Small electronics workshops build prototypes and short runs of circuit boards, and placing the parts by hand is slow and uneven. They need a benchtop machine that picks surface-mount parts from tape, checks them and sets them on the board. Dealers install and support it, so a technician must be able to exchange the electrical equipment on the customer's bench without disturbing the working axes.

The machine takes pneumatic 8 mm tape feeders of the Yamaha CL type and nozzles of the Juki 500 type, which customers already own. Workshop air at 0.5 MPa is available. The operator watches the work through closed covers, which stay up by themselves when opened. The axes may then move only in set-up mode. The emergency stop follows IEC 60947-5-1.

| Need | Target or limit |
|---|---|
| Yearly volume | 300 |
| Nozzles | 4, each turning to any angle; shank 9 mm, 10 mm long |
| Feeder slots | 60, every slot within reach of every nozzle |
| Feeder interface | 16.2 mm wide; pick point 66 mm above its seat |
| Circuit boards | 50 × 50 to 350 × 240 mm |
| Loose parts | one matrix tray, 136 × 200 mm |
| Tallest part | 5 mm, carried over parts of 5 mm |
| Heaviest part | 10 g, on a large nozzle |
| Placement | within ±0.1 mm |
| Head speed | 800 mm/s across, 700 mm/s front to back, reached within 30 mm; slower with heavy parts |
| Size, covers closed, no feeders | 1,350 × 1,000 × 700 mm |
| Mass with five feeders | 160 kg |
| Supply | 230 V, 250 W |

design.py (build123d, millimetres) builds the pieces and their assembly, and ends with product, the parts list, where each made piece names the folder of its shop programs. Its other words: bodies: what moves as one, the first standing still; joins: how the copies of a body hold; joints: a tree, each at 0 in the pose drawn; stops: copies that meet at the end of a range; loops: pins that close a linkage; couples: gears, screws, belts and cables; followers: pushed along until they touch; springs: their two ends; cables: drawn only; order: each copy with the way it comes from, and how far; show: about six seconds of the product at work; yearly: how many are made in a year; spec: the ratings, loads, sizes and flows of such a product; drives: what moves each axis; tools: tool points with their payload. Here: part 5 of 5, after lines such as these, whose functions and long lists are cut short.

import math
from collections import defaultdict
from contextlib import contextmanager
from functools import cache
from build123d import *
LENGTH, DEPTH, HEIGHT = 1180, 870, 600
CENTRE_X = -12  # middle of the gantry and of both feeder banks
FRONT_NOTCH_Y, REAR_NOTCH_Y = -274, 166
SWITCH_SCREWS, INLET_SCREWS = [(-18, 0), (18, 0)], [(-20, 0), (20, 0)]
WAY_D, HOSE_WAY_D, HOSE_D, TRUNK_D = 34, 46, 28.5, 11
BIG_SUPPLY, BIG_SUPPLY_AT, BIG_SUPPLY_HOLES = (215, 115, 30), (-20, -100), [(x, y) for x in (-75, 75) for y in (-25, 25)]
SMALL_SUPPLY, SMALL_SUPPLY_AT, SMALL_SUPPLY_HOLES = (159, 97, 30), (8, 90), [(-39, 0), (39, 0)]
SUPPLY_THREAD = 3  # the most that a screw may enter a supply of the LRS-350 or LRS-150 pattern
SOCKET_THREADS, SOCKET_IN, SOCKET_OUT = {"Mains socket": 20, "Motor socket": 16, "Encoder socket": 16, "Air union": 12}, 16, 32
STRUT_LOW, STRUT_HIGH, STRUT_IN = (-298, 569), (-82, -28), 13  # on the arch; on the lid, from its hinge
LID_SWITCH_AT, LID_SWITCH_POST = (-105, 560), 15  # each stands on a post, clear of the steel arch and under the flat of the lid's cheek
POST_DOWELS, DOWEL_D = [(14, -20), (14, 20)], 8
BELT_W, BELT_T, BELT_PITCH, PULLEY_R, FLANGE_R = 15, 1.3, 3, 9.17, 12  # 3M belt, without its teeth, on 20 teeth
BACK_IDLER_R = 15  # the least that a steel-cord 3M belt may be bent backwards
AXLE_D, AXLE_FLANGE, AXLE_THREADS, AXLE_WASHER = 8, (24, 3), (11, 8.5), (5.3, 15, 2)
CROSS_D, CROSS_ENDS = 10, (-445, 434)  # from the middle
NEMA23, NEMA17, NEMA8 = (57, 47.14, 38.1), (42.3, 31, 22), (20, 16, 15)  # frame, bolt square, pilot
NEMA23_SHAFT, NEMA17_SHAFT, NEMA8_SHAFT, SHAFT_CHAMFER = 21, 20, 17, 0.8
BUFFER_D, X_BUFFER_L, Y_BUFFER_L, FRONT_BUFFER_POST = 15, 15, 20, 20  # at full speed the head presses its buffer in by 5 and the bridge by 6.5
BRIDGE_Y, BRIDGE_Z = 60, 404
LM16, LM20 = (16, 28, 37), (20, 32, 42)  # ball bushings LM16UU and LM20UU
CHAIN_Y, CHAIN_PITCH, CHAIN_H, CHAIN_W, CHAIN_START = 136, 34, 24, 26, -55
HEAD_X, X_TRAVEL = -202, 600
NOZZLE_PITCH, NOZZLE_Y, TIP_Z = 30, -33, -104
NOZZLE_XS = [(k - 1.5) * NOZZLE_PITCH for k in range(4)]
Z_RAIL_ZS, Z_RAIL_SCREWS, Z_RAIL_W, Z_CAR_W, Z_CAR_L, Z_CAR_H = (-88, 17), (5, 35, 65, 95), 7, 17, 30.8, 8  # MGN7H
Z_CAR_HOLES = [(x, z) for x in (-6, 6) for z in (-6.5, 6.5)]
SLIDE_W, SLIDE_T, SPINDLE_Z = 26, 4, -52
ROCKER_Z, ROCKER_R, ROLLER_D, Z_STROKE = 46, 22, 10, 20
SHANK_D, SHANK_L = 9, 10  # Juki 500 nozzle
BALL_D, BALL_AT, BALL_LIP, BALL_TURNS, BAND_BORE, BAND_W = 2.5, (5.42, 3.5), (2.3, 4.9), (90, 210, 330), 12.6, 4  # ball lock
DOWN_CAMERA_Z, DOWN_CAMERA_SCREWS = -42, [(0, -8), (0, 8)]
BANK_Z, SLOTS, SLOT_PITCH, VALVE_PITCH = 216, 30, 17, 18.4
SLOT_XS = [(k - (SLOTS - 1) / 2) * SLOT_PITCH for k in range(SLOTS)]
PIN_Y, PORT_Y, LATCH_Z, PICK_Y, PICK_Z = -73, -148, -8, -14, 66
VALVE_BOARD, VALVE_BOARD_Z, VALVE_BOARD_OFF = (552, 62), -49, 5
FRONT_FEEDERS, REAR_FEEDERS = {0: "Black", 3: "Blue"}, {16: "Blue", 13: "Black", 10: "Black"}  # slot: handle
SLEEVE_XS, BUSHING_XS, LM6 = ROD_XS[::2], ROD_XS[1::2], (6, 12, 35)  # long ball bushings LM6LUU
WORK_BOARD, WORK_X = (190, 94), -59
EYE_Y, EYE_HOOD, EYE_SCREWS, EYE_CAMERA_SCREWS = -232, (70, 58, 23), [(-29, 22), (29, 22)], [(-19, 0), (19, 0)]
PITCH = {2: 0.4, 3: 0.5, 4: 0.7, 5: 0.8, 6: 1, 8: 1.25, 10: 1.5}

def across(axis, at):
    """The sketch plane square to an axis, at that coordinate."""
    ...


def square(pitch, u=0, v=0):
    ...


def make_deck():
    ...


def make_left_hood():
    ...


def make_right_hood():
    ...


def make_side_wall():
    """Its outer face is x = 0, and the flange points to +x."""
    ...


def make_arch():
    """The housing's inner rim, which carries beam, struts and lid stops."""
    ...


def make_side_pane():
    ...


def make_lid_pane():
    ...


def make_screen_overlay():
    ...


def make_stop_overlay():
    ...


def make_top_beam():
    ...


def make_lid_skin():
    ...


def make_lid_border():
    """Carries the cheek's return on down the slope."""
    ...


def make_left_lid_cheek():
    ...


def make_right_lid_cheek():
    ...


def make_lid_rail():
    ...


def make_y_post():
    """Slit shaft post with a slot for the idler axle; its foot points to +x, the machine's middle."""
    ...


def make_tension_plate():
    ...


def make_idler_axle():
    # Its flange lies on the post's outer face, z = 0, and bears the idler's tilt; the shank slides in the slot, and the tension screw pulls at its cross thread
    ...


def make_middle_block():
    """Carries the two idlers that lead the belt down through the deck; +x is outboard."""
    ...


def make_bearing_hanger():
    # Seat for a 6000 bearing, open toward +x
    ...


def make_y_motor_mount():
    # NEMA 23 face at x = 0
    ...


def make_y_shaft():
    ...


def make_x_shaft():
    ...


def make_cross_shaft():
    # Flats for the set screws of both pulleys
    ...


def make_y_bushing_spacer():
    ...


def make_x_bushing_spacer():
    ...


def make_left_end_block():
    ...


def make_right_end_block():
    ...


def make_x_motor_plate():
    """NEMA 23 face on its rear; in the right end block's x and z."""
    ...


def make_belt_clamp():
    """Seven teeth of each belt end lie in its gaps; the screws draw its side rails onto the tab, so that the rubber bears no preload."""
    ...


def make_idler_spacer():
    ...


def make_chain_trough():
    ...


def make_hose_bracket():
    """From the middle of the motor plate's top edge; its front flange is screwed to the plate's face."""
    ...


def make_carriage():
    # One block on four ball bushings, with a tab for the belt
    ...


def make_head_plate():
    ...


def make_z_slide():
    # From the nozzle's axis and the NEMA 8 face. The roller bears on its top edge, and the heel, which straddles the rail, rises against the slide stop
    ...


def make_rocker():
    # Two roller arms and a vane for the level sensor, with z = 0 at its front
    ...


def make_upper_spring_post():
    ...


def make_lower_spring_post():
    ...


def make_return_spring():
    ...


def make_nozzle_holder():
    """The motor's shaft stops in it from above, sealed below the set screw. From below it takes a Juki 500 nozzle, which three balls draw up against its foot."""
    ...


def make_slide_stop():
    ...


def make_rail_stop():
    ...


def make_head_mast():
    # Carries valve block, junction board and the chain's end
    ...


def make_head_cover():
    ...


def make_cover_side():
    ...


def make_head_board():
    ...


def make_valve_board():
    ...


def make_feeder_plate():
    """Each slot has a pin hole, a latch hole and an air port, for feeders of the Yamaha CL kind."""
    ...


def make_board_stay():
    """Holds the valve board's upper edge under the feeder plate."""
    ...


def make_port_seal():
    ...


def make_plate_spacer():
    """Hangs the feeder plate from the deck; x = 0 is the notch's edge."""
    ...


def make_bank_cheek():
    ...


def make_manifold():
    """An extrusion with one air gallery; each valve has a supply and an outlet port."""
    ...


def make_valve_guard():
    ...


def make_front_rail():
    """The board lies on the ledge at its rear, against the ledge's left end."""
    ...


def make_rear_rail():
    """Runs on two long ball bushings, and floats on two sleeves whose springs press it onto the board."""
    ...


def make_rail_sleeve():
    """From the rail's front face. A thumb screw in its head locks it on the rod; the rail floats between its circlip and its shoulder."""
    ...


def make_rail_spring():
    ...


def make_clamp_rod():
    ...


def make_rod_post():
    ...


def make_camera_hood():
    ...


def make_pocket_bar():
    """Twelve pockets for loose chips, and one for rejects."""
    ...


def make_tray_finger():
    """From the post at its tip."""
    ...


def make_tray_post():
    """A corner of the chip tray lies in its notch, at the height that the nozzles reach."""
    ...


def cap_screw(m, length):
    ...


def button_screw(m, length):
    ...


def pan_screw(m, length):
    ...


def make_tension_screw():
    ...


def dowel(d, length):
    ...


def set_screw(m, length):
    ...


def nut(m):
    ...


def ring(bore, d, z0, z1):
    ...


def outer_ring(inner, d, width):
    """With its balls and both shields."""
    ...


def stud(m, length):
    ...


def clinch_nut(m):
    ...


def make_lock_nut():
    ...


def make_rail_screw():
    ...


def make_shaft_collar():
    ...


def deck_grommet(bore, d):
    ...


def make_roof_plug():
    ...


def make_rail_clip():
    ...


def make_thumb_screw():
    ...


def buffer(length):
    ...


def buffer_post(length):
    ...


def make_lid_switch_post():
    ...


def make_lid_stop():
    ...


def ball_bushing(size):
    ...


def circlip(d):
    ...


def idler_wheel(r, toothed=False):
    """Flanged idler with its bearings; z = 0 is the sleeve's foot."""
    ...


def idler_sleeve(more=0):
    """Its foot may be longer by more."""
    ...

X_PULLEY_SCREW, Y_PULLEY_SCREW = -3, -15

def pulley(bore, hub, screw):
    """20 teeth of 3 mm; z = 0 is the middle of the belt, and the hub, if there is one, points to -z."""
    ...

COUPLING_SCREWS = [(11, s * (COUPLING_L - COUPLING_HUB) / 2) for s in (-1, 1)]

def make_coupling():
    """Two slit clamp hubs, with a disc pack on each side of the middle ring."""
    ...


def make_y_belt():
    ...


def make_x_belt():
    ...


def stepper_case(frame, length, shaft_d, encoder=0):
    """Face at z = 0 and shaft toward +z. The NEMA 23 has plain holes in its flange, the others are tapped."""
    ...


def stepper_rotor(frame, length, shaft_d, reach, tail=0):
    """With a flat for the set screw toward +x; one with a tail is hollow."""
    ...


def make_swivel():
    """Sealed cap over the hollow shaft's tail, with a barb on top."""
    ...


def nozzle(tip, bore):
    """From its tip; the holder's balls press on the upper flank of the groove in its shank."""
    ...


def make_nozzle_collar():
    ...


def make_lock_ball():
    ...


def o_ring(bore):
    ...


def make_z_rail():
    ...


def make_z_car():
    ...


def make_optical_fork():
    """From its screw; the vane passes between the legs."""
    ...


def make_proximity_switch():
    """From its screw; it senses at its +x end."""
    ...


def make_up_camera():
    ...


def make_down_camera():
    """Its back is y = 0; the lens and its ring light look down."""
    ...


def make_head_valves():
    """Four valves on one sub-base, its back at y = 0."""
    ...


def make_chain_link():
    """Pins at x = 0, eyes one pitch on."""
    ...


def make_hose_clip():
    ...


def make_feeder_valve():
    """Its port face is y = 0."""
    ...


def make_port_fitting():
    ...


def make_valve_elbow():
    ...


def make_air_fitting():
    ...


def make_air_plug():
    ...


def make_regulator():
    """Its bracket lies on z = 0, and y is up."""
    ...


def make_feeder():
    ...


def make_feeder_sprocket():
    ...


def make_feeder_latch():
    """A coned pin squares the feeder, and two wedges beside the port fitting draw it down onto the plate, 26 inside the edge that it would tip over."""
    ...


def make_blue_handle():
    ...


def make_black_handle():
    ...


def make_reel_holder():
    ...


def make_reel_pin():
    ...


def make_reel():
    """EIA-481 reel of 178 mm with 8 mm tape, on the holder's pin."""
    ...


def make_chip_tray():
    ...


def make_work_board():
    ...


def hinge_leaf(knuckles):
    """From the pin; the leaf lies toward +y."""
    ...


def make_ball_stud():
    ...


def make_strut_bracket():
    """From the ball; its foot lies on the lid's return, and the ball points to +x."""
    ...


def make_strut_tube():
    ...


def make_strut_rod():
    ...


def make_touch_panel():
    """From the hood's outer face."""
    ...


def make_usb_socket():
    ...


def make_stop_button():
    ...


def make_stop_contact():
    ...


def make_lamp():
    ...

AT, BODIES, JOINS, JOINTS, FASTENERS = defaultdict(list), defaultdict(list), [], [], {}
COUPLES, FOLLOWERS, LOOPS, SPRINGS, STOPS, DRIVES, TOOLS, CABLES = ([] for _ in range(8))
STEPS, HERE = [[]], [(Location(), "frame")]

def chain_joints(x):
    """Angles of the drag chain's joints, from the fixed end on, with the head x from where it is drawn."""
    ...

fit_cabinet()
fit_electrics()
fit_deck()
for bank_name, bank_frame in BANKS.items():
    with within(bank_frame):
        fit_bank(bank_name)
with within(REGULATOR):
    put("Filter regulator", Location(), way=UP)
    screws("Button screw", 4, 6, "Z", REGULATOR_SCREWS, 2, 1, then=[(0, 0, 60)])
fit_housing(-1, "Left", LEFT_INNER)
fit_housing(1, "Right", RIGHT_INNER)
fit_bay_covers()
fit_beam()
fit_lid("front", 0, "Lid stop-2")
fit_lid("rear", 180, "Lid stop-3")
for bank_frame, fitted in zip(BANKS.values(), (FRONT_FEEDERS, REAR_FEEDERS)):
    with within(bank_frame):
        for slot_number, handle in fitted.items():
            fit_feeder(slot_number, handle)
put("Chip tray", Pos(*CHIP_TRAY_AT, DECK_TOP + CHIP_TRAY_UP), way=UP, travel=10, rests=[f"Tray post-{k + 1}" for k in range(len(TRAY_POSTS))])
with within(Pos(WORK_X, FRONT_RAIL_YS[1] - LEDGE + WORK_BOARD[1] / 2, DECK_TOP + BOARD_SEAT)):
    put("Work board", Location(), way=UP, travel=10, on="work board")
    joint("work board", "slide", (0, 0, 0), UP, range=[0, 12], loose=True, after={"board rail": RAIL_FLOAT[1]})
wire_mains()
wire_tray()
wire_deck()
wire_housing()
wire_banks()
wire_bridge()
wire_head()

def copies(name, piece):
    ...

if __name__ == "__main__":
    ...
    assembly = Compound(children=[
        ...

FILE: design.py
        *copies("Deck", make_deck()),  # Deck
        *copies("Deck grommet", deck_grommet(28, WAY_D)),  # Deck grommet
        *copies("Hose grommet", deck_grommet(HOSE_D, HOSE_WAY_D)),  # Hose grommet
        *copies("Post dowel", dowel(DOWEL_D, 20)),  # Post dowel
        *copies("Bank dowel", dowel(DOWEL_D, 55)),  # Bank dowel
        *copies("Front rail", make_front_rail()),  # Front rail
        *copies("Rod post", make_rod_post()),  # Rod post
        *copies("Rear rail", make_rear_rail()),  # Rear rail
        *copies("Rail bushing", ball_bushing(LM6)),  # Rail bushing
        *copies("Rail sleeve", make_rail_sleeve()),  # Rail sleeve
        *copies("Rail spring", make_rail_spring()),  # Rail spring
        *copies("Rail clip", make_rail_clip()),  # Rail clip
        *copies("Clamp rod", make_clamp_rod()),  # Clamp rod
        *copies("Rail screw", make_rail_screw()),  # Rail screw
        *copies("Pocket bar", make_pocket_bar()),  # Pocket bar
        *copies("Camera hood", make_camera_hood()),  # Camera hood

        *copies("Ring light", ring(28, 49.9, 0, 9)),  # Ring light
        *copies("Up camera", make_up_camera()),  # Up camera
        *copies("Tray finger", make_tray_finger()),  # Tray finger
        *copies("Tray post", make_tray_post()),  # Tray post
        *copies("Thumb screw", make_thumb_screw()),  # Thumb screw
        *copies("Plate spacer", make_plate_spacer()),  # Plate spacer
        *copies("Carriage", make_carriage()),  # Carriage
        *copies("Head dowel", dowel(4, 12)),  # Head dowel
        *copies("X circlip", circlip(LM20[1])),  # X circlip
        *copies("X bushing", ball_bushing(LM20)),  # X bushing
        *copies("X bushing spacer", make_x_bushing_spacer()),  # X bushing spacer
        *copies("Head plate", make_head_plate()),  # Head plate
        *copies("Down camera", make_down_camera()),  # Down camera
        *copies("Z motor case", stepper_case(NEMA17, 40, 5)),  # Z motor case
        *copies("Z motor rotor", stepper_rotor(NEMA17, 40, 5, NEMA17_SHAFT)),  # Z motor rotor
        *copies("Rocker", make_rocker()),  # Rocker
        *copies("Roller washer", ring(3.2, 7, 0, 0.5)),  # Roller washer
        *copies("Roller inner ring", ring(3, 5.2, 0, 4)),  # Roller inner ring
        *copies("Roller outer ring", outer_ring(5.2, ROLLER_D, 4)),  # Roller outer ring
        *copies("Optical fork", make_optical_fork()),  # Optical fork
        *copies("Z rail", make_z_rail()),  # Z rail
        *copies("Z car", make_z_car()),  # Z car
        *copies("Rail stop", make_rail_stop()),  # Rail stop
        *copies("Slide stop", make_slide_stop()),  # Slide stop
        *copies("Z slide", make_z_slide()),  # Z slide
        *copies("Nozzle motor case", stepper_case(NEMA8, 30, 5)),  # Nozzle motor case
        *copies("Nozzle motor rotor", stepper_rotor(NEMA8, 30, 5, NEMA8_SHAFT, 7)),  # Nozzle motor rotor
        *copies("Vacuum swivel", make_swivel()),  # Vacuum swivel
        *copies("Lower spring post", make_lower_spring_post()),  # Lower spring post
        *copies("Upper spring post", make_upper_spring_post()),  # Upper spring post
        *copies("Return spring", make_return_spring()),  # Return spring
        *copies("Nozzle holder", make_nozzle_holder()),  # Nozzle holder
        *copies("Shaft O ring", o_ring(5)),  # Shaft O ring
        *copies("Small nozzle", nozzle(1, 0.6)),  # Small nozzle
        *copies("Nozzle collar", make_nozzle_collar()),  # Nozzle collar
        *copies("O ring", o_ring(SHANK_D)),  # O ring
        *copies("Lock ball", make_lock_ball()),  # Lock ball
        *copies("Lock band", ring(BAND_BORE, BAND_BORE + 2, -BAND_W / 2, BAND_W / 2)),  # Lock band
        *copies("Large nozzle", nozzle(5, 3.2)),  # Large nozzle
        *copies("Head mast", make_head_mast()),  # Head mast
        *copies("Head valves", make_head_valves()),  # Head valves
        *copies("Head board", make_head_board()),  # Head board
        *copies("X shaft", make_x_shaft()),  # X shaft
        *copies("Left end block", make_left_end_block()),  # Left end block
        *copies("Y circlip", circlip(LM16[1])),  # Y circlip
        *copies("Y bushing", ball_bushing(LM16)),  # Y bushing
        *copies("Y bushing spacer", make_y_bushing_spacer()),  # Y bushing spacer
        *copies("Buffer", buffer(X_BUFFER_L)),  # Buffer
        *copies("Y buffer", buffer(Y_BUFFER_L)),  # Y buffer
        *copies("Right end block", make_right_end_block()),  # Right end block
        *copies("Proximity switch", make_proximity_switch()),  # Proximity switch
        *copies("X home switch", make_proximity_switch()),  # X home switch
        *copies("X motor plate", make_x_motor_plate()),  # X motor plate
        *copies("Spring pin", ring(1.8, 3, 0, 12)),  # Spring pin
        *copies("X motor case", stepper_case(NEMA23, 56, 8, 20)),  # X motor case
        *copies("X motor rotor", stepper_rotor(NEMA23, 56, 8, NEMA23_SHAFT)),  # X motor rotor
        *copies("X pulley", pulley(8, 0, X_PULLEY_SCREW)),  # X pulley
        *copies("Hose bracket", make_hose_bracket()),  # Hose bracket
        *copies("Hose clip", make_hose_clip()),  # Hose clip
        *copies("Idler spacer", make_idler_spacer()),  # Idler spacer
        *copies("Idler sleeve", idler_sleeve()),  # Idler sleeve
        *copies("Idler wheel", idler_wheel(PULLEY_R, toothed=True)),  # Idler wheel
        *copies("Back idler sleeve", idler_sleeve(AXLE_FLANGE[1])),  # Back idler sleeve
        *copies("Back idler wheel", idler_wheel(BACK_IDLER_R)),  # Back idler wheel
        *copies("Lock nut", make_lock_nut()),  # Lock nut
        *copies("X belt", make_x_belt()),  # X belt
        *copies("Belt clamp", make_belt_clamp()),  # Belt clamp
        *copies("Head cover", make_head_cover()),  # Head cover
        *copies("Cover side", make_cover_side()),  # Cover side
        *copies("Chain trough", make_chain_trough()),  # Chain trough
        *copies("Chain link", make_chain_link()),  # Chain link
        *copies("Y shaft", make_y_shaft()),  # Y shaft
        *copies("Y post", make_y_post()),  # Y post
        *copies("Front buffer post", buffer_post(FRONT_BUFFER_POST)),  # Front buffer post
        *copies("Lid switch post", make_lid_switch_post()),  # Lid switch post
        *copies("Middle block", make_middle_block()),  # Middle block
        *copies("Cross shaft", make_cross_shaft()),  # Cross shaft
        *copies("Bearing hanger", make_bearing_hanger()),  # Bearing hanger
        *copies("Shaft bearing inner ring", ring(CROSS_D, 15.1, 0, 8)),  # Shaft bearing inner ring
        *copies("Shaft bearing outer ring", outer_ring(15.1, 26, 8)),  # Shaft bearing outer ring
        *copies("Shaft collar", make_shaft_collar()),  # Shaft collar
        *copies("Y pulley", pulley(CROSS_D, 11, Y_PULLEY_SCREW)),  # Y pulley
        *copies("Coupling", make_coupling()),  # Coupling
        *copies("Y motor mount", make_y_motor_mount()),  # Y motor mount
        *copies("Y motor case", stepper_case(NEMA23, 76, 8, 18)),  # Y motor case
        *copies("Y motor rotor", stepper_rotor(NEMA23, 76, 8, NEMA23_SHAFT)),  # Y motor rotor
        *copies("Idler axle", make_idler_axle()),  # Idler axle
        *copies("Axle washer", ring(*AXLE_WASHER[:2], 0, AXLE_WASHER[2])),  # Axle washer
        *copies("Y belt", make_y_belt()),  # Y belt
        *copies("Tension plate", make_tension_plate()),  # Tension plate
        *copies("Tension screw", make_tension_screw()),  # Tension screw
        *copies("Feeder plate", make_feeder_plate()),  # Feeder plate
        *copies("Port seal", make_port_seal()),  # Port seal
        *copies("Port fitting", make_port_fitting()),  # Port fitting
        *copies("Bank cheek", make_bank_cheek()),  # Bank cheek
        *copies("Manifold", make_manifold()),  # Manifold
        *copies("Valve elbow", make_valve_elbow()),  # Valve elbow
        *copies("Feeder valve", make_feeder_valve()),  # Feeder valve
        *copies("Board spacer", ring(3.2, 6, 0, VALVE_BOARD_OFF)),  # Board spacer
        *copies("Valve board", make_valve_board()),  # Valve board
        *copies("Board stay", make_board_stay()),  # Board stay
        *copies("Valve guard", make_valve_guard()),  # Valve guard
        *copies("Air fitting", make_air_fitting()),  # Air fitting
        *copies("Air plug", make_air_plug()),  # Air plug
        *copies("Filter regulator", make_regulator()),  # Filter regulator
        *copies("Left hood", make_left_hood()),  # Left hood
        *copies("Side wall", make_side_wall()),  # Side wall
        *copies("Arch", make_arch()),  # Arch
        *copies("Side pane", make_side_pane()),  # Side pane
        *copies("Lid stop", make_lid_stop()),  # Lid stop
        *copies("Roof plug", make_roof_plug()),  # Roof plug
        *copies("Right hood", make_right_hood()),  # Right hood
        *copies("Touch panel", make_touch_panel()),  # Touch panel
        *copies("Screen overlay", make_screen_overlay()),  # Screen overlay
        *copies("USB socket", make_usb_socket()),  # USB socket
        *copies("Stop overlay", make_stop_overlay()),  # Stop overlay
        *copies("Stop legend", ring(22.2, 44, 0, 1)),  # Stop legend
        *copies("Stop button", make_stop_button()),  # Stop button
        *copies("Stop contact", make_stop_contact()),  # Stop contact
        *copies("Top beam", make_top_beam()),  # Top beam
        *copies("Work lamp", make_lamp()),  # Work lamp
        *copies("Fixed hinge leaf", hinge_leaf(((-22, -8.1), (8.1, 22)))),  # Fixed hinge leaf
        *copies("Moving hinge leaf", hinge_leaf(((-8, 8),))),  # Moving hinge leaf
        *copies("Lid skin", make_lid_skin()),  # Lid skin
        *copies("Left lid cheek", make_left_lid_cheek()),  # Left lid cheek
        *copies("Right lid cheek", make_right_lid_cheek()),  # Right lid cheek
        *copies("Lid rail", make_lid_rail()),  # Lid rail
        *copies("Lid border", make_lid_border()),  # Lid border
        *copies("Lid pane", make_lid_pane()),  # Lid pane
        *copies("Ball stud", make_ball_stud()),  # Ball stud
        *copies("Strut tube", make_strut_tube()),  # Strut tube
        *copies("Strut rod", make_strut_rod()),  # Strut rod
        *copies("Strut bracket", make_strut_bracket()),  # Strut bracket
        *copies("Feeder", make_feeder()),  # Feeder
        *copies("Feeder sprocket", make_feeder_sprocket()),  # Feeder sprocket
        *copies("Black feeder handle", make_black_handle()),  # Black feeder handle
        *copies("Reel holder", make_reel_holder()),  # Reel holder
        *copies("Reel", make_reel()),  # Reel
        *copies("Reel pin", make_reel_pin()),  # Reel pin
        *copies("Feeder latch", make_feeder_latch()),  # Feeder latch
        *copies("Blue feeder handle", make_blue_handle()),  # Blue feeder handle
        *copies("Chip tray", make_chip_tray()),  # Chip tray
        *copies("Work board", make_work_board()),  # Work board
        *copies("Button screw M3x6", button_screw(3, 6)),  # Button screw M3x6
        *copies("Button screw M3x8", button_screw(3, 8)),  # Button screw M3x8
        *copies("Button screw M3x10", button_screw(3, 10)),  # Button screw M3x10
        *copies("Button screw M4x6", button_screw(4, 6)),  # Button screw M4x6
        *copies("Button screw M4x8", button_screw(4, 8)),  # Button screw M4x8
        *copies("Button screw M4x10", button_screw(4, 10)),  # Button screw M4x10
        *copies("Button screw M4x14", button_screw(4, 14)),  # Button screw M4x14
        *copies("Cap screw M2x6", cap_screw(2, 6)),  # Cap screw M2x6
        *copies("Cap screw M2x8", cap_screw(2, 8)),  # Cap screw M2x8
        *copies("Cap screw M3x8", cap_screw(3, 8)),  # Cap screw M3x8
        *copies("Cap screw M3x10", cap_screw(3, 10)),  # Cap screw M3x10
        *copies("Cap screw M3x12", cap_screw(3, 12)),  # Cap screw M3x12
        *copies("Cap screw M3x14", cap_screw(3, 14)),  # Cap screw M3x14
        *copies("Cap screw M3x16", cap_screw(3, 16)),  # Cap screw M3x16
        *copies("Cap screw M3x20", cap_screw(3, 20)),  # Cap screw M3x20
        *copies("Cap screw M4x8", cap_screw(4, 8)),  # Cap screw M4x8
        *copies("Cap screw M4x10", cap_screw(4, 10)),  # Cap screw M4x10
        *copies("Cap screw M4x12", cap_screw(4, 12)),  # Cap screw M4x12
        *copies("Cap screw M4x20", cap_screw(4, 20)),  # Cap screw M4x20
        *copies("Cap screw M5x10", cap_screw(5, 10)),  # Cap screw M5x10
        *copies("Cap screw M5x16", cap_screw(5, 16)),  # Cap screw M5x16
        *copies("Cap screw M5x20", cap_screw(5, 20)),  # Cap screw M5x20
        *copies("Cap screw M5x30", cap_screw(5, 30)),  # Cap screw M5x30
        *copies("Cap screw M5x35", cap_screw(5, 35)),  # Cap screw M5x35
        *copies("Cap screw M5x55", cap_screw(5, 55)),  # Cap screw M5x55
        *copies("Cap screw M5x65", cap_screw(5, 65)),  # Cap screw M5x65
        *copies("Cap screw M5x120", cap_screw(5, 120)),  # Cap screw M5x120
        *copies("Cap screw M6x10", cap_screw(6, 10)),  # Cap screw M6x10
        *copies("Cap screw M6x16", cap_screw(6, 16)),  # Cap screw M6x16
        *copies("Cap screw M6x25", cap_screw(6, 25)),  # Cap screw M6x25
        *copies("Cap screw M6x40", cap_screw(6, 40)),  # Cap screw M6x40
        *copies("Cap screw M6x50", cap_screw(6, 50)),  # Cap screw M6x50
        *copies("Cap screw M8x25", cap_screw(8, 25)),  # Cap screw M8x25
        *copies("Clinch nut M3", clinch_nut(3)),  # Clinch nut M3
        *copies("Clinch nut M4", clinch_nut(4)),  # Clinch nut M4
        *copies("Clinch nut M5", clinch_nut(5)),  # Clinch nut M5
        *copies("Nut M3", nut(3)),  # Nut M3
        *copies("Nut M4", nut(4)),  # Nut M4
        *copies("Pan screw M3x4", pan_screw(3, 4)),  # Pan screw M3x4
        *copies("Pan screw M3x6", pan_screw(3, 6)),  # Pan screw M3x6
        *copies("Pan screw M3x8", pan_screw(3, 8)),  # Pan screw M3x8
        *copies("Pan screw M3x12", pan_screw(3, 12)),  # Pan screw M3x12
        *copies("Pan screw M3x30", pan_screw(3, 30)),  # Pan screw M3x30
        *copies("Pan screw M4x5", pan_screw(4, 5)),  # Pan screw M4x5
        *copies("Set screw M3x4", set_screw(3, 4)),  # Set screw M3x4
        *copies("Set screw M3x6", set_screw(3, 6)),  # Set screw M3x6
        *copies("Set screw M4x4", set_screw(4, 4)),  # Set screw M4x4
        *copies("Set screw M4x5", set_screw(4, 5)),  # Set screw M4x5
        *copies("Set screw M5x5", set_screw(5, 5)),  # Set screw M5x5
        *copies("Standoff M3x8", ring(3, 4.2, 0, 8)),  # Standoff M3x8
        *copies("Standoff M3x10", ring(3, 4.2, 0, 10)),  # Standoff M3x10
        *copies("Stud M3x8", stud(3, 8)),  # Stud M3x8
        *copies("Stud M3x10", stud(3, 10)),  # Stud M3x10
        *copies("Stud M4x12", stud(4, 12)),  # Stud M4x12
    ])




def show():
    moves, now = [], {"head": 0, "bridge": 0}
    drawn = chain_joints(0)

    def go(nozzle, x, y, seconds):
        """Brings a nozzle over a point of the deck, in steps that the drag chain follows."""
        start, end = dict(now), {"head": x - HEAD_X - NOZZLE_XS[nozzle - 1], "bridge": y - BRIDGE_Y - NOZZLE_Y}
        count = math.ceil(abs(end["head"] - start["head"]) / (CHAIN_PITCH / 6))
        for k in range(1, count + 1):
            now.update({j: round(start[j] + (end[j] - start[j]) * k / count, 3) for j in now})
            chain = {f"chain {n + 1}": round(a - b, 4) for n, (a, b) in enumerate(zip(chain_joints(now["head"]), drawn))}
            moves.append({"move": {**now, **chain}, "seconds": seconds / count, "steady": True})

    def dip(rocker, swing, **more):
        moves.extend([{"move": {rocker: swing}, "seconds": 0.25}, {"move": {rocker: 0, **more}, "seconds": 0.25}])

    reach = math.degrees(math.asin((BRIDGE_Z + TIP_Z - BANK_Z - PICK_Z - 0.5) / ROCKER_R))
    first, second = (CENTRE_X + SLOT_XS[slot] for slot in FRONT_FEEDERS)
    go(2, first, FRONT_NOTCH_Y + PICK_Y, 0.9)
    dip("rocker a", reach, **{"feeder 1": 12})
    go(3, second, FRONT_NOTCH_Y + PICK_Y, 0.3)
    dip("rocker b", -reach, **{"feeder 2": 12})
    go(3, CENTRE_X, EYE_Y, 0.8)
    moves.append({"move": {"nozzle 1": -90, "nozzle 2": 90, "nozzle 3": -180, "nozzle 4": 90}, "seconds": 0.5})
    go(3, WORK_X + 10, -125, 0.5)
    dip("rocker b", -reach)
    go(2, WORK_X - 45, -165, 0.3)
    dip("rocker a", reach)
    go(2, HEAD_X + NOZZLE_XS[1], BRIDGE_Y + NOZZLE_Y, 0.7)
    return moves


def made(material, finish, *names, **more):
    return {n: {"folder": n.lower().replace(" ", "_"), "material": material, "finish": finish, **more} for n in names}


def bought(what, material, finish, grams=None, **more):
    return {"bought": what, "material": material, "finish": finish, **({"grams": grams} if grams else {}), **more}


def thread(d, axis, spots, start, end, male=False, pitch=None):
    ends = lambda at: [list(across(axis, at).from_local_coords(spot)) for spot in spots]
    return [{"male": male, "d": d, "pitch": pitch or PITCH[d], "from": a, "to": b} for a, b in zip(ends(start), ends(end))]


def stem(d, length, pitch=None):
    return thread(d, "Z", [(0, 0)], 0, -length, True, pitch)


WHITE, BLACK, STEEL, ALU, BRIGHT = "#e6e4df paint", "black plastic", "steel C45", "aluminium 6061-T6", "stainless steel"
X_MOTOR, Y_MOTOR = (f"closed-loop stepper motor NEMA 23, {torque} N m, 36 V 4 A, with 1000-line encoder" for torque in (1.2, 2.0))
Z_MOTOR, NOZZLE_MOTOR = "stepper motor NEMA 17, 0.4 N m, 1.2 A", "hollow-shaft stepper motor NEMA 8, 0.018 N m, 0.6 A, with sealed vacuum swivel"
FEEDER, STRUT, GUIDE = "tape feeder with air cylinder and ratchet, Yamaha CL type, 8 mm", "gas strut 100 N with ball stud and bracket", "miniature linear guide MGN7H, 105 long"
IDLER, HINGE, NOZZLE = "flanged idler pulley 3M, 20 teeth, with two ball bearings, for 15 mm belt", "one-way torque hinge 44 x 52, 2 N m", "vacuum nozzle with sprung tip, Juki 500 type"
BACK_IDLER = "flanged idler pulley 30 mm with two ball bearings, for 15 mm belt"
SOCKETS = {  # what it is, its material, finish and grams
    "Mains socket": ("keyed panel connector M20, 250 V 10 A, two poles and leading earth", "PA6-GF30 V0", BLACK, 25),
    "Motor socket": ("keyed panel connector M16, four poles, 7 A", "zinc", "nickel", 25),
    "Encoder socket": ("keyed panel connector M16, six poles", "zinc", "nickel", 25),
    "Air union": ("push-in bulkhead elbow M12 for 4 mm tube", "brass C360", "nickel", 15),
}
STOP, SWITCH = "emergency stop button 22 mm, twist release, two NC contacts 10 A", "rotary main switch, two poles, 250 V 20 A"

product = {
    "name": "Benchtop pick and place machine, four nozzles, 60 feeder slots",
    "yearly": 300,
    "pieces": {
        **made("steel DC01", WHITE, "Left pod", "Right pod", "Belly", "Front recess wall", "Rear recess wall", "Switch pocket", "Inlet pocket", "Bay cover", "Left hood", "Right hood", "Side wall", "Arch", "Top beam",
               "Lid skin", "Left lid cheek", "Right lid cheek", "Lid rail", "Lid border"),
        **made("mild steel S235", WHITE, "Sill", "Upright", "Corner post", "Cross rail", "Tray runner", "Deck pad", "Foot pad"),
        **made("galvanised steel DX51D", "zinc steel", "Electrical tray", "Plug panel"),
        **made("steel DC01", "zinc steel", "Tension plate", "Hose bracket"),
        **made("aluminium 5052-H32", WHITE, "Head cover", "Cover side"),
        **made("aluminium 5052-H32", "aluminium", "Chain trough"),
        **made("structural steel S355", "zinc steel", "Head mast"),
        **made(ALU, "aluminium", "Deck", "Y post", "Middle block", "Bearing hanger", "Y motor mount", "Left end block", "Right end block", "X motor plate", "Belt clamp", "Carriage",
               "Head plate", "Z slide", "Rocker", "Feeder plate", "Bank cheek", "Plate rest", "Front rail", "Rear rail", "Rod post", "Pocket bar", "Tray finger", "Tray post",
               "Y bushing spacer", "X bushing spacer"),
        **made(ALU, "#1b1b1d paint", "Camera hood", "Plate spacer"),
        **made("aluminium 6063-T6", "aluminium", "Manifold", "Valve guard"),
        **made("hardened shaft steel", "chrome", "Y shaft", "X shaft", "Clamp rod", "Cross shaft"),
        **made("stainless steel 303", BRIGHT, "Upper spring post", "Lower spring post"),
        **made("free-cutting steel 11SMnPb30", "zinc steel", "Idler axle"),
        **made("free-cutting steel 11SMnPb30", "blackened steel", "Rail sleeve"),
        **made("brass C360", "brass", "Nozzle holder", "Idler spacer"),
        **made("stainless steel 304", BRIGHT, "Return spring", "Rail spring"),
        **made("acetal (POM)", BLACK, "Rail stop", "Slide stop", "Board stay"),
        **made("acrylic", "#4fa3dc plastic", "Side pane", "Lid pane"),
        **made("PET", "#45bdf5 plastic", "Screen overlay"),
        **made("PET", "#b4b8c2 plastic", "Stop overlay"),
        **made("rubber NBR", "black rubber", "Port seal"),
        **made("FR4", "#1c6b3a plastic", "Motion board", "Head board"),
        **made("FR4", BLACK, "Valve board"),
        **FASTENERS,
        "Foot nut": {"bought": "ISO4035 M10"},
        "Lock nut": {"bought": "ISO7040 M5"},
        "Shaft O ring": {"bought": "ORING 5x1"},
        "Spring pin": bought("slotted spring pin ISO 8752 3 x 12", "spring steel", "blackened steel"),
        "Shaft collar": bought("shaft collar DIN 705 A 10", STEEL, "zinc steel", threads=thread(5, "X", [(0, 5)], 5, 10)),
        "Rail screw": bought("flat knurled thumb screw DIN 653 M3x10", "stainless steel 304", BRIGHT, threads=stem(3, 10)),
        "Rail bushing": bought("linear ball bushing LM6LUU", "bearing steel 100Cr6", "steel", 16),
        "Rail clip": bought("external circlip DIN 471, 8 x 0.8", "spring steel", "blackened steel", flexible=True),
        "Post dowel": {"bought": "ISO2338 8x20"},
        "Bank dowel": {"bought": "ISO2338 8x55"},
        "Head dowel": {"bought": "ISO2338 4x12"},
        "Tension screw": {"bought": "ISO4017 M4x40"},
        "Supply washer": {"bought": "ISO7089 M4"},
        "Axle washer": bought("heavy washer DIN 7349, 5.3 x 15 x 2", STEEL, "zinc steel"),
        "Roof plug": bought("blind grommet 10 x 1.5", "TPE", "white plastic"),
        **{name: bought(*what, threads=stem(SOCKET_THREADS[name], SOCKET_IN, 1)) for name, what in SOCKETS.items()},
        **{f"{name} nut": bought(*what[:3], threads=thread(SOCKET_THREADS[name], "Z", [(0, 0)], 0, 3, pitch=1)) for name, what in SOCKETS.items()},
        "Deck grommet": bought("rubber grommet 34 x 14, bore 28", "rubber", "black rubber"),
        "Hose grommet": bought("rubber grommet 46 x 14 that grips a corrugated hose", "rubber", "black rubber"),
        "Roller washer": {"bought": "ISO7089 M3"},
        "O ring": {"bought": "ORING 9x1"},
        "Lock ball": {"bought": "BALL 2.5"},
        "Lock band": bought("elastic band 11 x 1 x 4 for a nozzle holder, drawn stretched", "silicone", "#a67c3a plastic"),
        "Lock washer": bought("toothed lock washer DIN 6798 A 4.3", "spring steel", "zinc steel"),
        "Earth lug": bought("ring cable lug M4 for earth wires", "copper", "tin"),
        "Roller inner ring": {"bought": "BEARING 623"},
        "Roller outer ring": {"bought": "BEARING 623"},
        "Shaft bearing inner ring": {"bought": "BEARING 6000"},
        "Shaft bearing outer ring": {"bought": "BEARING 6000"},
        "Foot": bought("levelling foot 55 with M10 stud", "PA6-GF30", BLACK, 90, threads=thread(10, "Z", [(0, 0)], 28, 60, True)),
        "Grommet": bought("rubber grommet 30 x 2", "rubber", "black rubber"),
        "Thumb screw": bought("knurled thumb screw DIN 464 M4x16", "stainless steel 304", BRIGHT, threads=stem(4, 16)),
        "Board spacer": bought("nylon spacer 3.2 x 6 x 5", "PA6", "white plastic"),
        "Buffer": bought("polyurethane buffer 15 x 15 with M4 stud", "TPU", "black rubber", threads=stem(4, 6)),
        "Y buffer": bought("polyurethane buffer 15 x 20 with M4 stud", "TPU", "black rubber", threads=stem(4, 6)),
        "Front buffer post": bought("male-female hexagon spacer M4 x 20", STEEL, "zinc steel", threads=stem(4, 7) + thread(4, "Z", [(0, 0)], FRONT_BUFFER_POST, FRONT_BUFFER_POST - 7.5)),
        "Lid switch post": bought("male-female hexagon spacer M3 x 15", STEEL, "zinc steel", threads=stem(3, 6) + thread(3, "Z", [(0, 0)], LID_SWITCH_POST, LID_SWITCH_POST - 7)),
        "Lid stop": bought("polyurethane stop pin 10 x 12 on an M4 stud", "TPU", "white plastic", threads=stem(4, 6)),
        "Y bushing": bought("linear ball bushing LM16UU", "bearing steel 100Cr6", "steel", 69),
        "X bushing": bought("linear ball bushing LM20UU", "bearing steel 100Cr6", "steel", 87),
        "Y circlip": bought("internal circlip DIN 472, 28 x 1.2", "spring steel", "blackened steel", flexible=True),
        "X circlip": bought("internal circlip DIN 472, 32 x 1.2", "spring steel", "blackened steel", flexible=True),
        "Idler sleeve": bought(IDLER, STEEL, "steel"),
        "Idler wheel": bought(IDLER, "brass C360", "brass"),
        "Back idler sleeve": bought(BACK_IDLER, STEEL, "steel"),
        "Back idler wheel": bought(BACK_IDLER, ALU, "aluminium"),
        "X pulley": bought("timing pulley 3M without hub, 20 teeth, bore 8", "brass C360", "brass", threads=thread(4, "X", [(0, X_PULLEY_SCREW)], 4, 8)),
        "Y pulley": bought("timing pulley 3M, 20 teeth, bore 10", "brass C360", "brass", threads=thread(4, "X", [(0, Y_PULLEY_SCREW)], 5, 9)),
        "Coupling": bought("double disc coupling with clamp hubs, 8 to 10, 5 N m, 1500 N m/rad", "aluminium 7075-T6", "aluminium", threads=thread(4, "Y", COUPLING_SCREWS, -0.5, -10)),
        "X belt": bought("timing belt 3M x 15, steel cord, open length", "rubber", "black rubber"),
        "Y belt": bought("timing belt 3M x 15, steel cord, open length", "rubber", "black rubber"),
        "X motor case": bought(X_MOTOR, STEEL, "black paint", 700),
        "X motor rotor": bought(X_MOTOR, STEEL, "steel", 200),
        "Y motor case": bought(Y_MOTOR, STEEL, "black paint", 950),
        "Y motor rotor": bought(Y_MOTOR, STEEL, "steel", 290),
        "Z motor case": bought(Z_MOTOR, STEEL, "black paint", 210, threads=thread(3, "Z", square(NEMA17[1]), 0, -5.5)),
        "Z motor rotor": bought(Z_MOTOR, STEEL, "steel", 70),
        "Nozzle motor case": bought(NOZZLE_MOTOR, STEEL, "black paint", 45, threads=thread(2, "Z", square(NEMA8[1]), 0, -3.5)),
        "Nozzle motor rotor": bought(NOZZLE_MOTOR, STEEL, "steel", 12),
        "Vacuum swivel": bought(NOZZLE_MOTOR, "acetal (POM)", "white plastic"),
        "Small nozzle": bought(NOZZLE, "stainless steel 420", "blackened steel"),  # size 503
        "Large nozzle": bought(NOZZLE, "stainless steel 420", "blackened steel"),  # size 506
        "Nozzle collar": bought(NOZZLE, "acetal (POM)", "#137a3a plastic"),
        "Z rail": bought(GUIDE, "stainless steel 420", "steel"),
        "Z car": bought(GUIDE, "stainless steel 420", "steel", threads=thread(2, "Y", Z_CAR_HOLES, -Z_CAR_H, 3 - Z_CAR_H)),
        "Optical fork": bought("slotted photo sensor 24 V", "PC", BLACK),
        "Proximity switch": bought("flat inductive proximity switch 24 V, NPN, 5 mm on all metals", "PBT-GF30", BLACK),
        "X home switch": bought("flat inductive proximity switch 24 V, NPN, 5 mm, top sensing", "PBT-GF30", BLACK),
        "Up camera": bought("USB camera 5 V with 6 mm lens", ALU, "black paint", 45),
        "Down camera": bought("USB camera 5 V with 8 mm lens and ring light", ALU, "black paint", 55, threads=thread(3, "Y", DOWN_CAMERA_SCREWS, 0, 6)),
        "Ring light": bought("LED ring light 50 mm, 24 V 2 W", "PC", BLACK),
        "Head valves": bought("block of four 3/2 solenoid valves 24 V 1 W, with filters and vacuum sensors", "PBT-GF30", BLACK, 80),
        "Chain link": bought("drag chain 18 x 18, pitch 34", "PA6-GF30", BLACK),
        "Hose clip": bought("holder for corrugated hose 28.5", "PA6", BLACK),
        "Feeder valve": bought("3/2 solenoid valve 24 V 2 W, for manifold", "PBT-GF30", BLACK, 35),
        "Port fitting": bought("push-in fitting M5 for 4 mm tube", "brass C360", "nickel", threads=stem(5, 4)),
        "Valve elbow": bought("push-in swivel elbow M5 for 4 mm tube", "brass C360", "nickel", 6, threads=stem(5, 4)),
        "Air fitting": bought("push-in fitting M10x1 for 6 mm tube", "brass C360", "nickel", threads=stem(10, 7, 1)),
        "Air plug": bought("screw plug DIN 908 M10x1", "brass C360", "nickel", threads=stem(10, 7, 1)),
        "Filter regulator": bought("filter regulator 0.5 MPa with gauge and twin outlet", "aluminium A380", "dark grey paint", 260),
        "Feeder": bought(FEEDER, "stainless steel 304", BRIGHT, 750),
        "Feeder sprocket": bought(FEEDER, "stainless steel 420", "steel"),
        "Feeder latch": bought(FEEDER, "stainless steel 420", "steel"),
        "Blue feeder handle": bought(FEEDER, "PA6-GF30", "#1648b8 plastic"),
        "Black feeder handle": bought(FEEDER, "PA6-GF30", BLACK),
        "Reel holder": bought(FEEDER, "aluminium 5052-H32", BRIGHT),
        "Reel pin": bought(FEEDER, "stainless steel 304", BRIGHT),
        "Reel": bought("reel of chip parts, 178 mm, 8 mm tape", "PS", "#efeee8 plastic", 120, prop=True),
        "Chip tray": bought("matrix tray for chips", "PS", BLACK, prop=True),
        "Work board": bought("customer's circuit board", "FR4", "#4f7a70 plastic", prop=True),
        "Fixed hinge leaf": bought(HINGE, "stainless steel 304", BRIGHT),

        "Moving hinge leaf": bought(HINGE, "stainless steel 304", BRIGHT),
        "Ball stud": bought(STRUT, STEEL, "nickel", threads=thread(5, "Z", [(0, 0)], STRUT_IN, STRUT_IN + 6, True)),
        "Strut tube": bought(STRUT, STEEL, "black paint", 55),
        "Strut rod": bought(STRUT, STEEL, "chrome"),
        "Strut bracket": bought(STRUT, STEEL, "nickel"),
        "Touch panel": bought("7 inch touch panel with embedded computer, 24 V 8 W", "glass", "#23222e plastic", 520),
        "USB socket": bought("panel socket USB A", "PVC", BLACK),
        "Stop button": bought(STOP, "PC", "#ee1c12 plastic", threads=stem(22, 16, 1.5)),
        "Stop legend": bought(STOP, "PC", "#f5c518 plastic"),
        "Stop contact": bought(STOP, "PA6-GF30 V0", BLACK, 45, threads=thread(22, "Z", [(0, 0)], 0, -16, pitch=1.5)),
        "Main switch": bought(SWITCH, "PA6-GF30 V0", BLACK, 110, threads=thread(4, "Z", SWITCH_SCREWS, 0, -9)),
        "Main switch knob": bought(SWITCH, "PA6", "#d8201a plastic"),
        "Mains inlet": bought("IEC C14 mains inlet with fuse T4A, 250 V", "PA6-GF30 V0", BLACK),
        "Drive supply": bought("enclosed power supply 230 V to 36 V, 350 W", "aluminium 5052-H32", "aluminium", 760, threads=thread(4, "Z", BIG_SUPPLY_HOLES, 0, SUPPLY_THREAD)),
        "Control supply": bought("enclosed power supply 230 V to 24 V, 150 W", "aluminium 5052-H32", "aluminium", 480, threads=thread(3, "Z", SMALL_SUPPLY_HOLES, 0, SUPPLY_THREAD)),
        "Motor drive": bought("closed-loop stepper drive 20 to 50 V, 5.6 A", ALU, "black paint", 280),
        "Pump": bought("diaphragm air pump 24 V 8 W", "PA6-GF30", BLACK, 280),
        "Stop relay": bought("power relay, coil 24 V, two AgSnO2 contacts 25 A at 48 V DC and 120 A inrush, with terminal cover", "PC V0", "dark grey plastic", 90),
        "Work lamp": bought("LED strip light 24 V 6 W", "PC", "white plastic", 90),
    },
    "bodies": dict(BODIES),
    "joins": JOINS,
    "joints": JOINTS,
    "stops": STOPS,
    "loops": LOOPS,
    "couples": COUPLES,
    "followers": FOLLOWERS,
    "springs": SPRINGS,
    "drives": DRIVES,
    "tools": TOOLS,
    # Supply rails
    #   230 V, 1.5 A: inlet with fuse T4A, two-pole main switch, plug on the drawer, both supplies
    #   Earth, one wire to a stud: inlet to cabinet, cabinet to deck and tray, tray to both supplies and to the minus of both rails; housings and lids hold nothing above 36 V
    #   36 V, 9.7 A: drive supply, first contact of the stop relay, X and Y drives (4 A a motor), by single cores of 1.5 mm2
    #   24 V, 6.5 A: control supply, motion board; unswitched to touch panel, lamps and sensors
    #   24 V switched by the relay's second contact: six A4988 drivers, pumps, head valves, both valve boards
    #   5 V, 1 A and 3.3 V, 0.3 A: regulators on the motion board; each valve board has its own 5 V, 0.1 A; the cameras take 5 V from the touch panel's USB
    # Drivers and inputs
    #   X and Y motor with encoder: one closed-loop drive each, a motor and an encoder cable through the drawer's plug panel; step, direction and alarm on the motion board
    #   Z motors (1.2 A) and nozzle motors (0.6 A): A4988 on the motion board, trunk cable of 40 cores through hose and drag chain, head board, one lead each
    #   Optical forks, head valves and vacuum sensors: head board and trunk cable
    #   Feeder valves: a MOSFET each on the valve boards, one twin lead each; their registers stay off for a second at power-up, while the controller clears them
    #   Home and lid switches: inputs of the motion board, which runs with an open lid only in set-up mode; head valves, pumps, work lamp and ring light: its MOSFET outputs
    #   Like plugs on the motion board have like pins: the stop button and the lead that reads the 36 V have Micro-Fit plugs of four and two pins, the pumps JST XH and the lights JST PH
    #   Stop button: one NC contact feeds the relay's coil, which cuts 36 V and the switched 24 V; the other cuts the 5 V of the step inputs of the X and Y drives.
    #     Twisting it out starts nothing: the controller switches the coil's other end, reads both switched rails, and releases it only at a reset on the screen, if both had fallen
    "cables": CABLES,  # each ends in a plug or ferrule, and is tied to tray or frame along its way
    "order": STEPS[0],
    "show": show(),
    "spec": {
        "size": [LENGTH, None, None],
        "grams": 141000,
        "volts": 230,
        "watts": 250,
        "work": [{"drive": "rocker a", "by": "motor", "out": "z2", "travel": Z_STROKE, "newtons": 3, "rated": 280}],
        "flows": [{"of": "air", "bar": 0.6, "bore": 0.5, "in": [HEAD_X + NOZZLE_XS[0], BRIDGE_Y + NOZZLE_Y, BRIDGE_Z + SPINDLE_Z + 41], "out": [HEAD_X + NOZZLE_XS[0], BRIDGE_Y + NOZZLE_Y, BRIDGE_Z + TIP_Z + 7]}],
    },
}
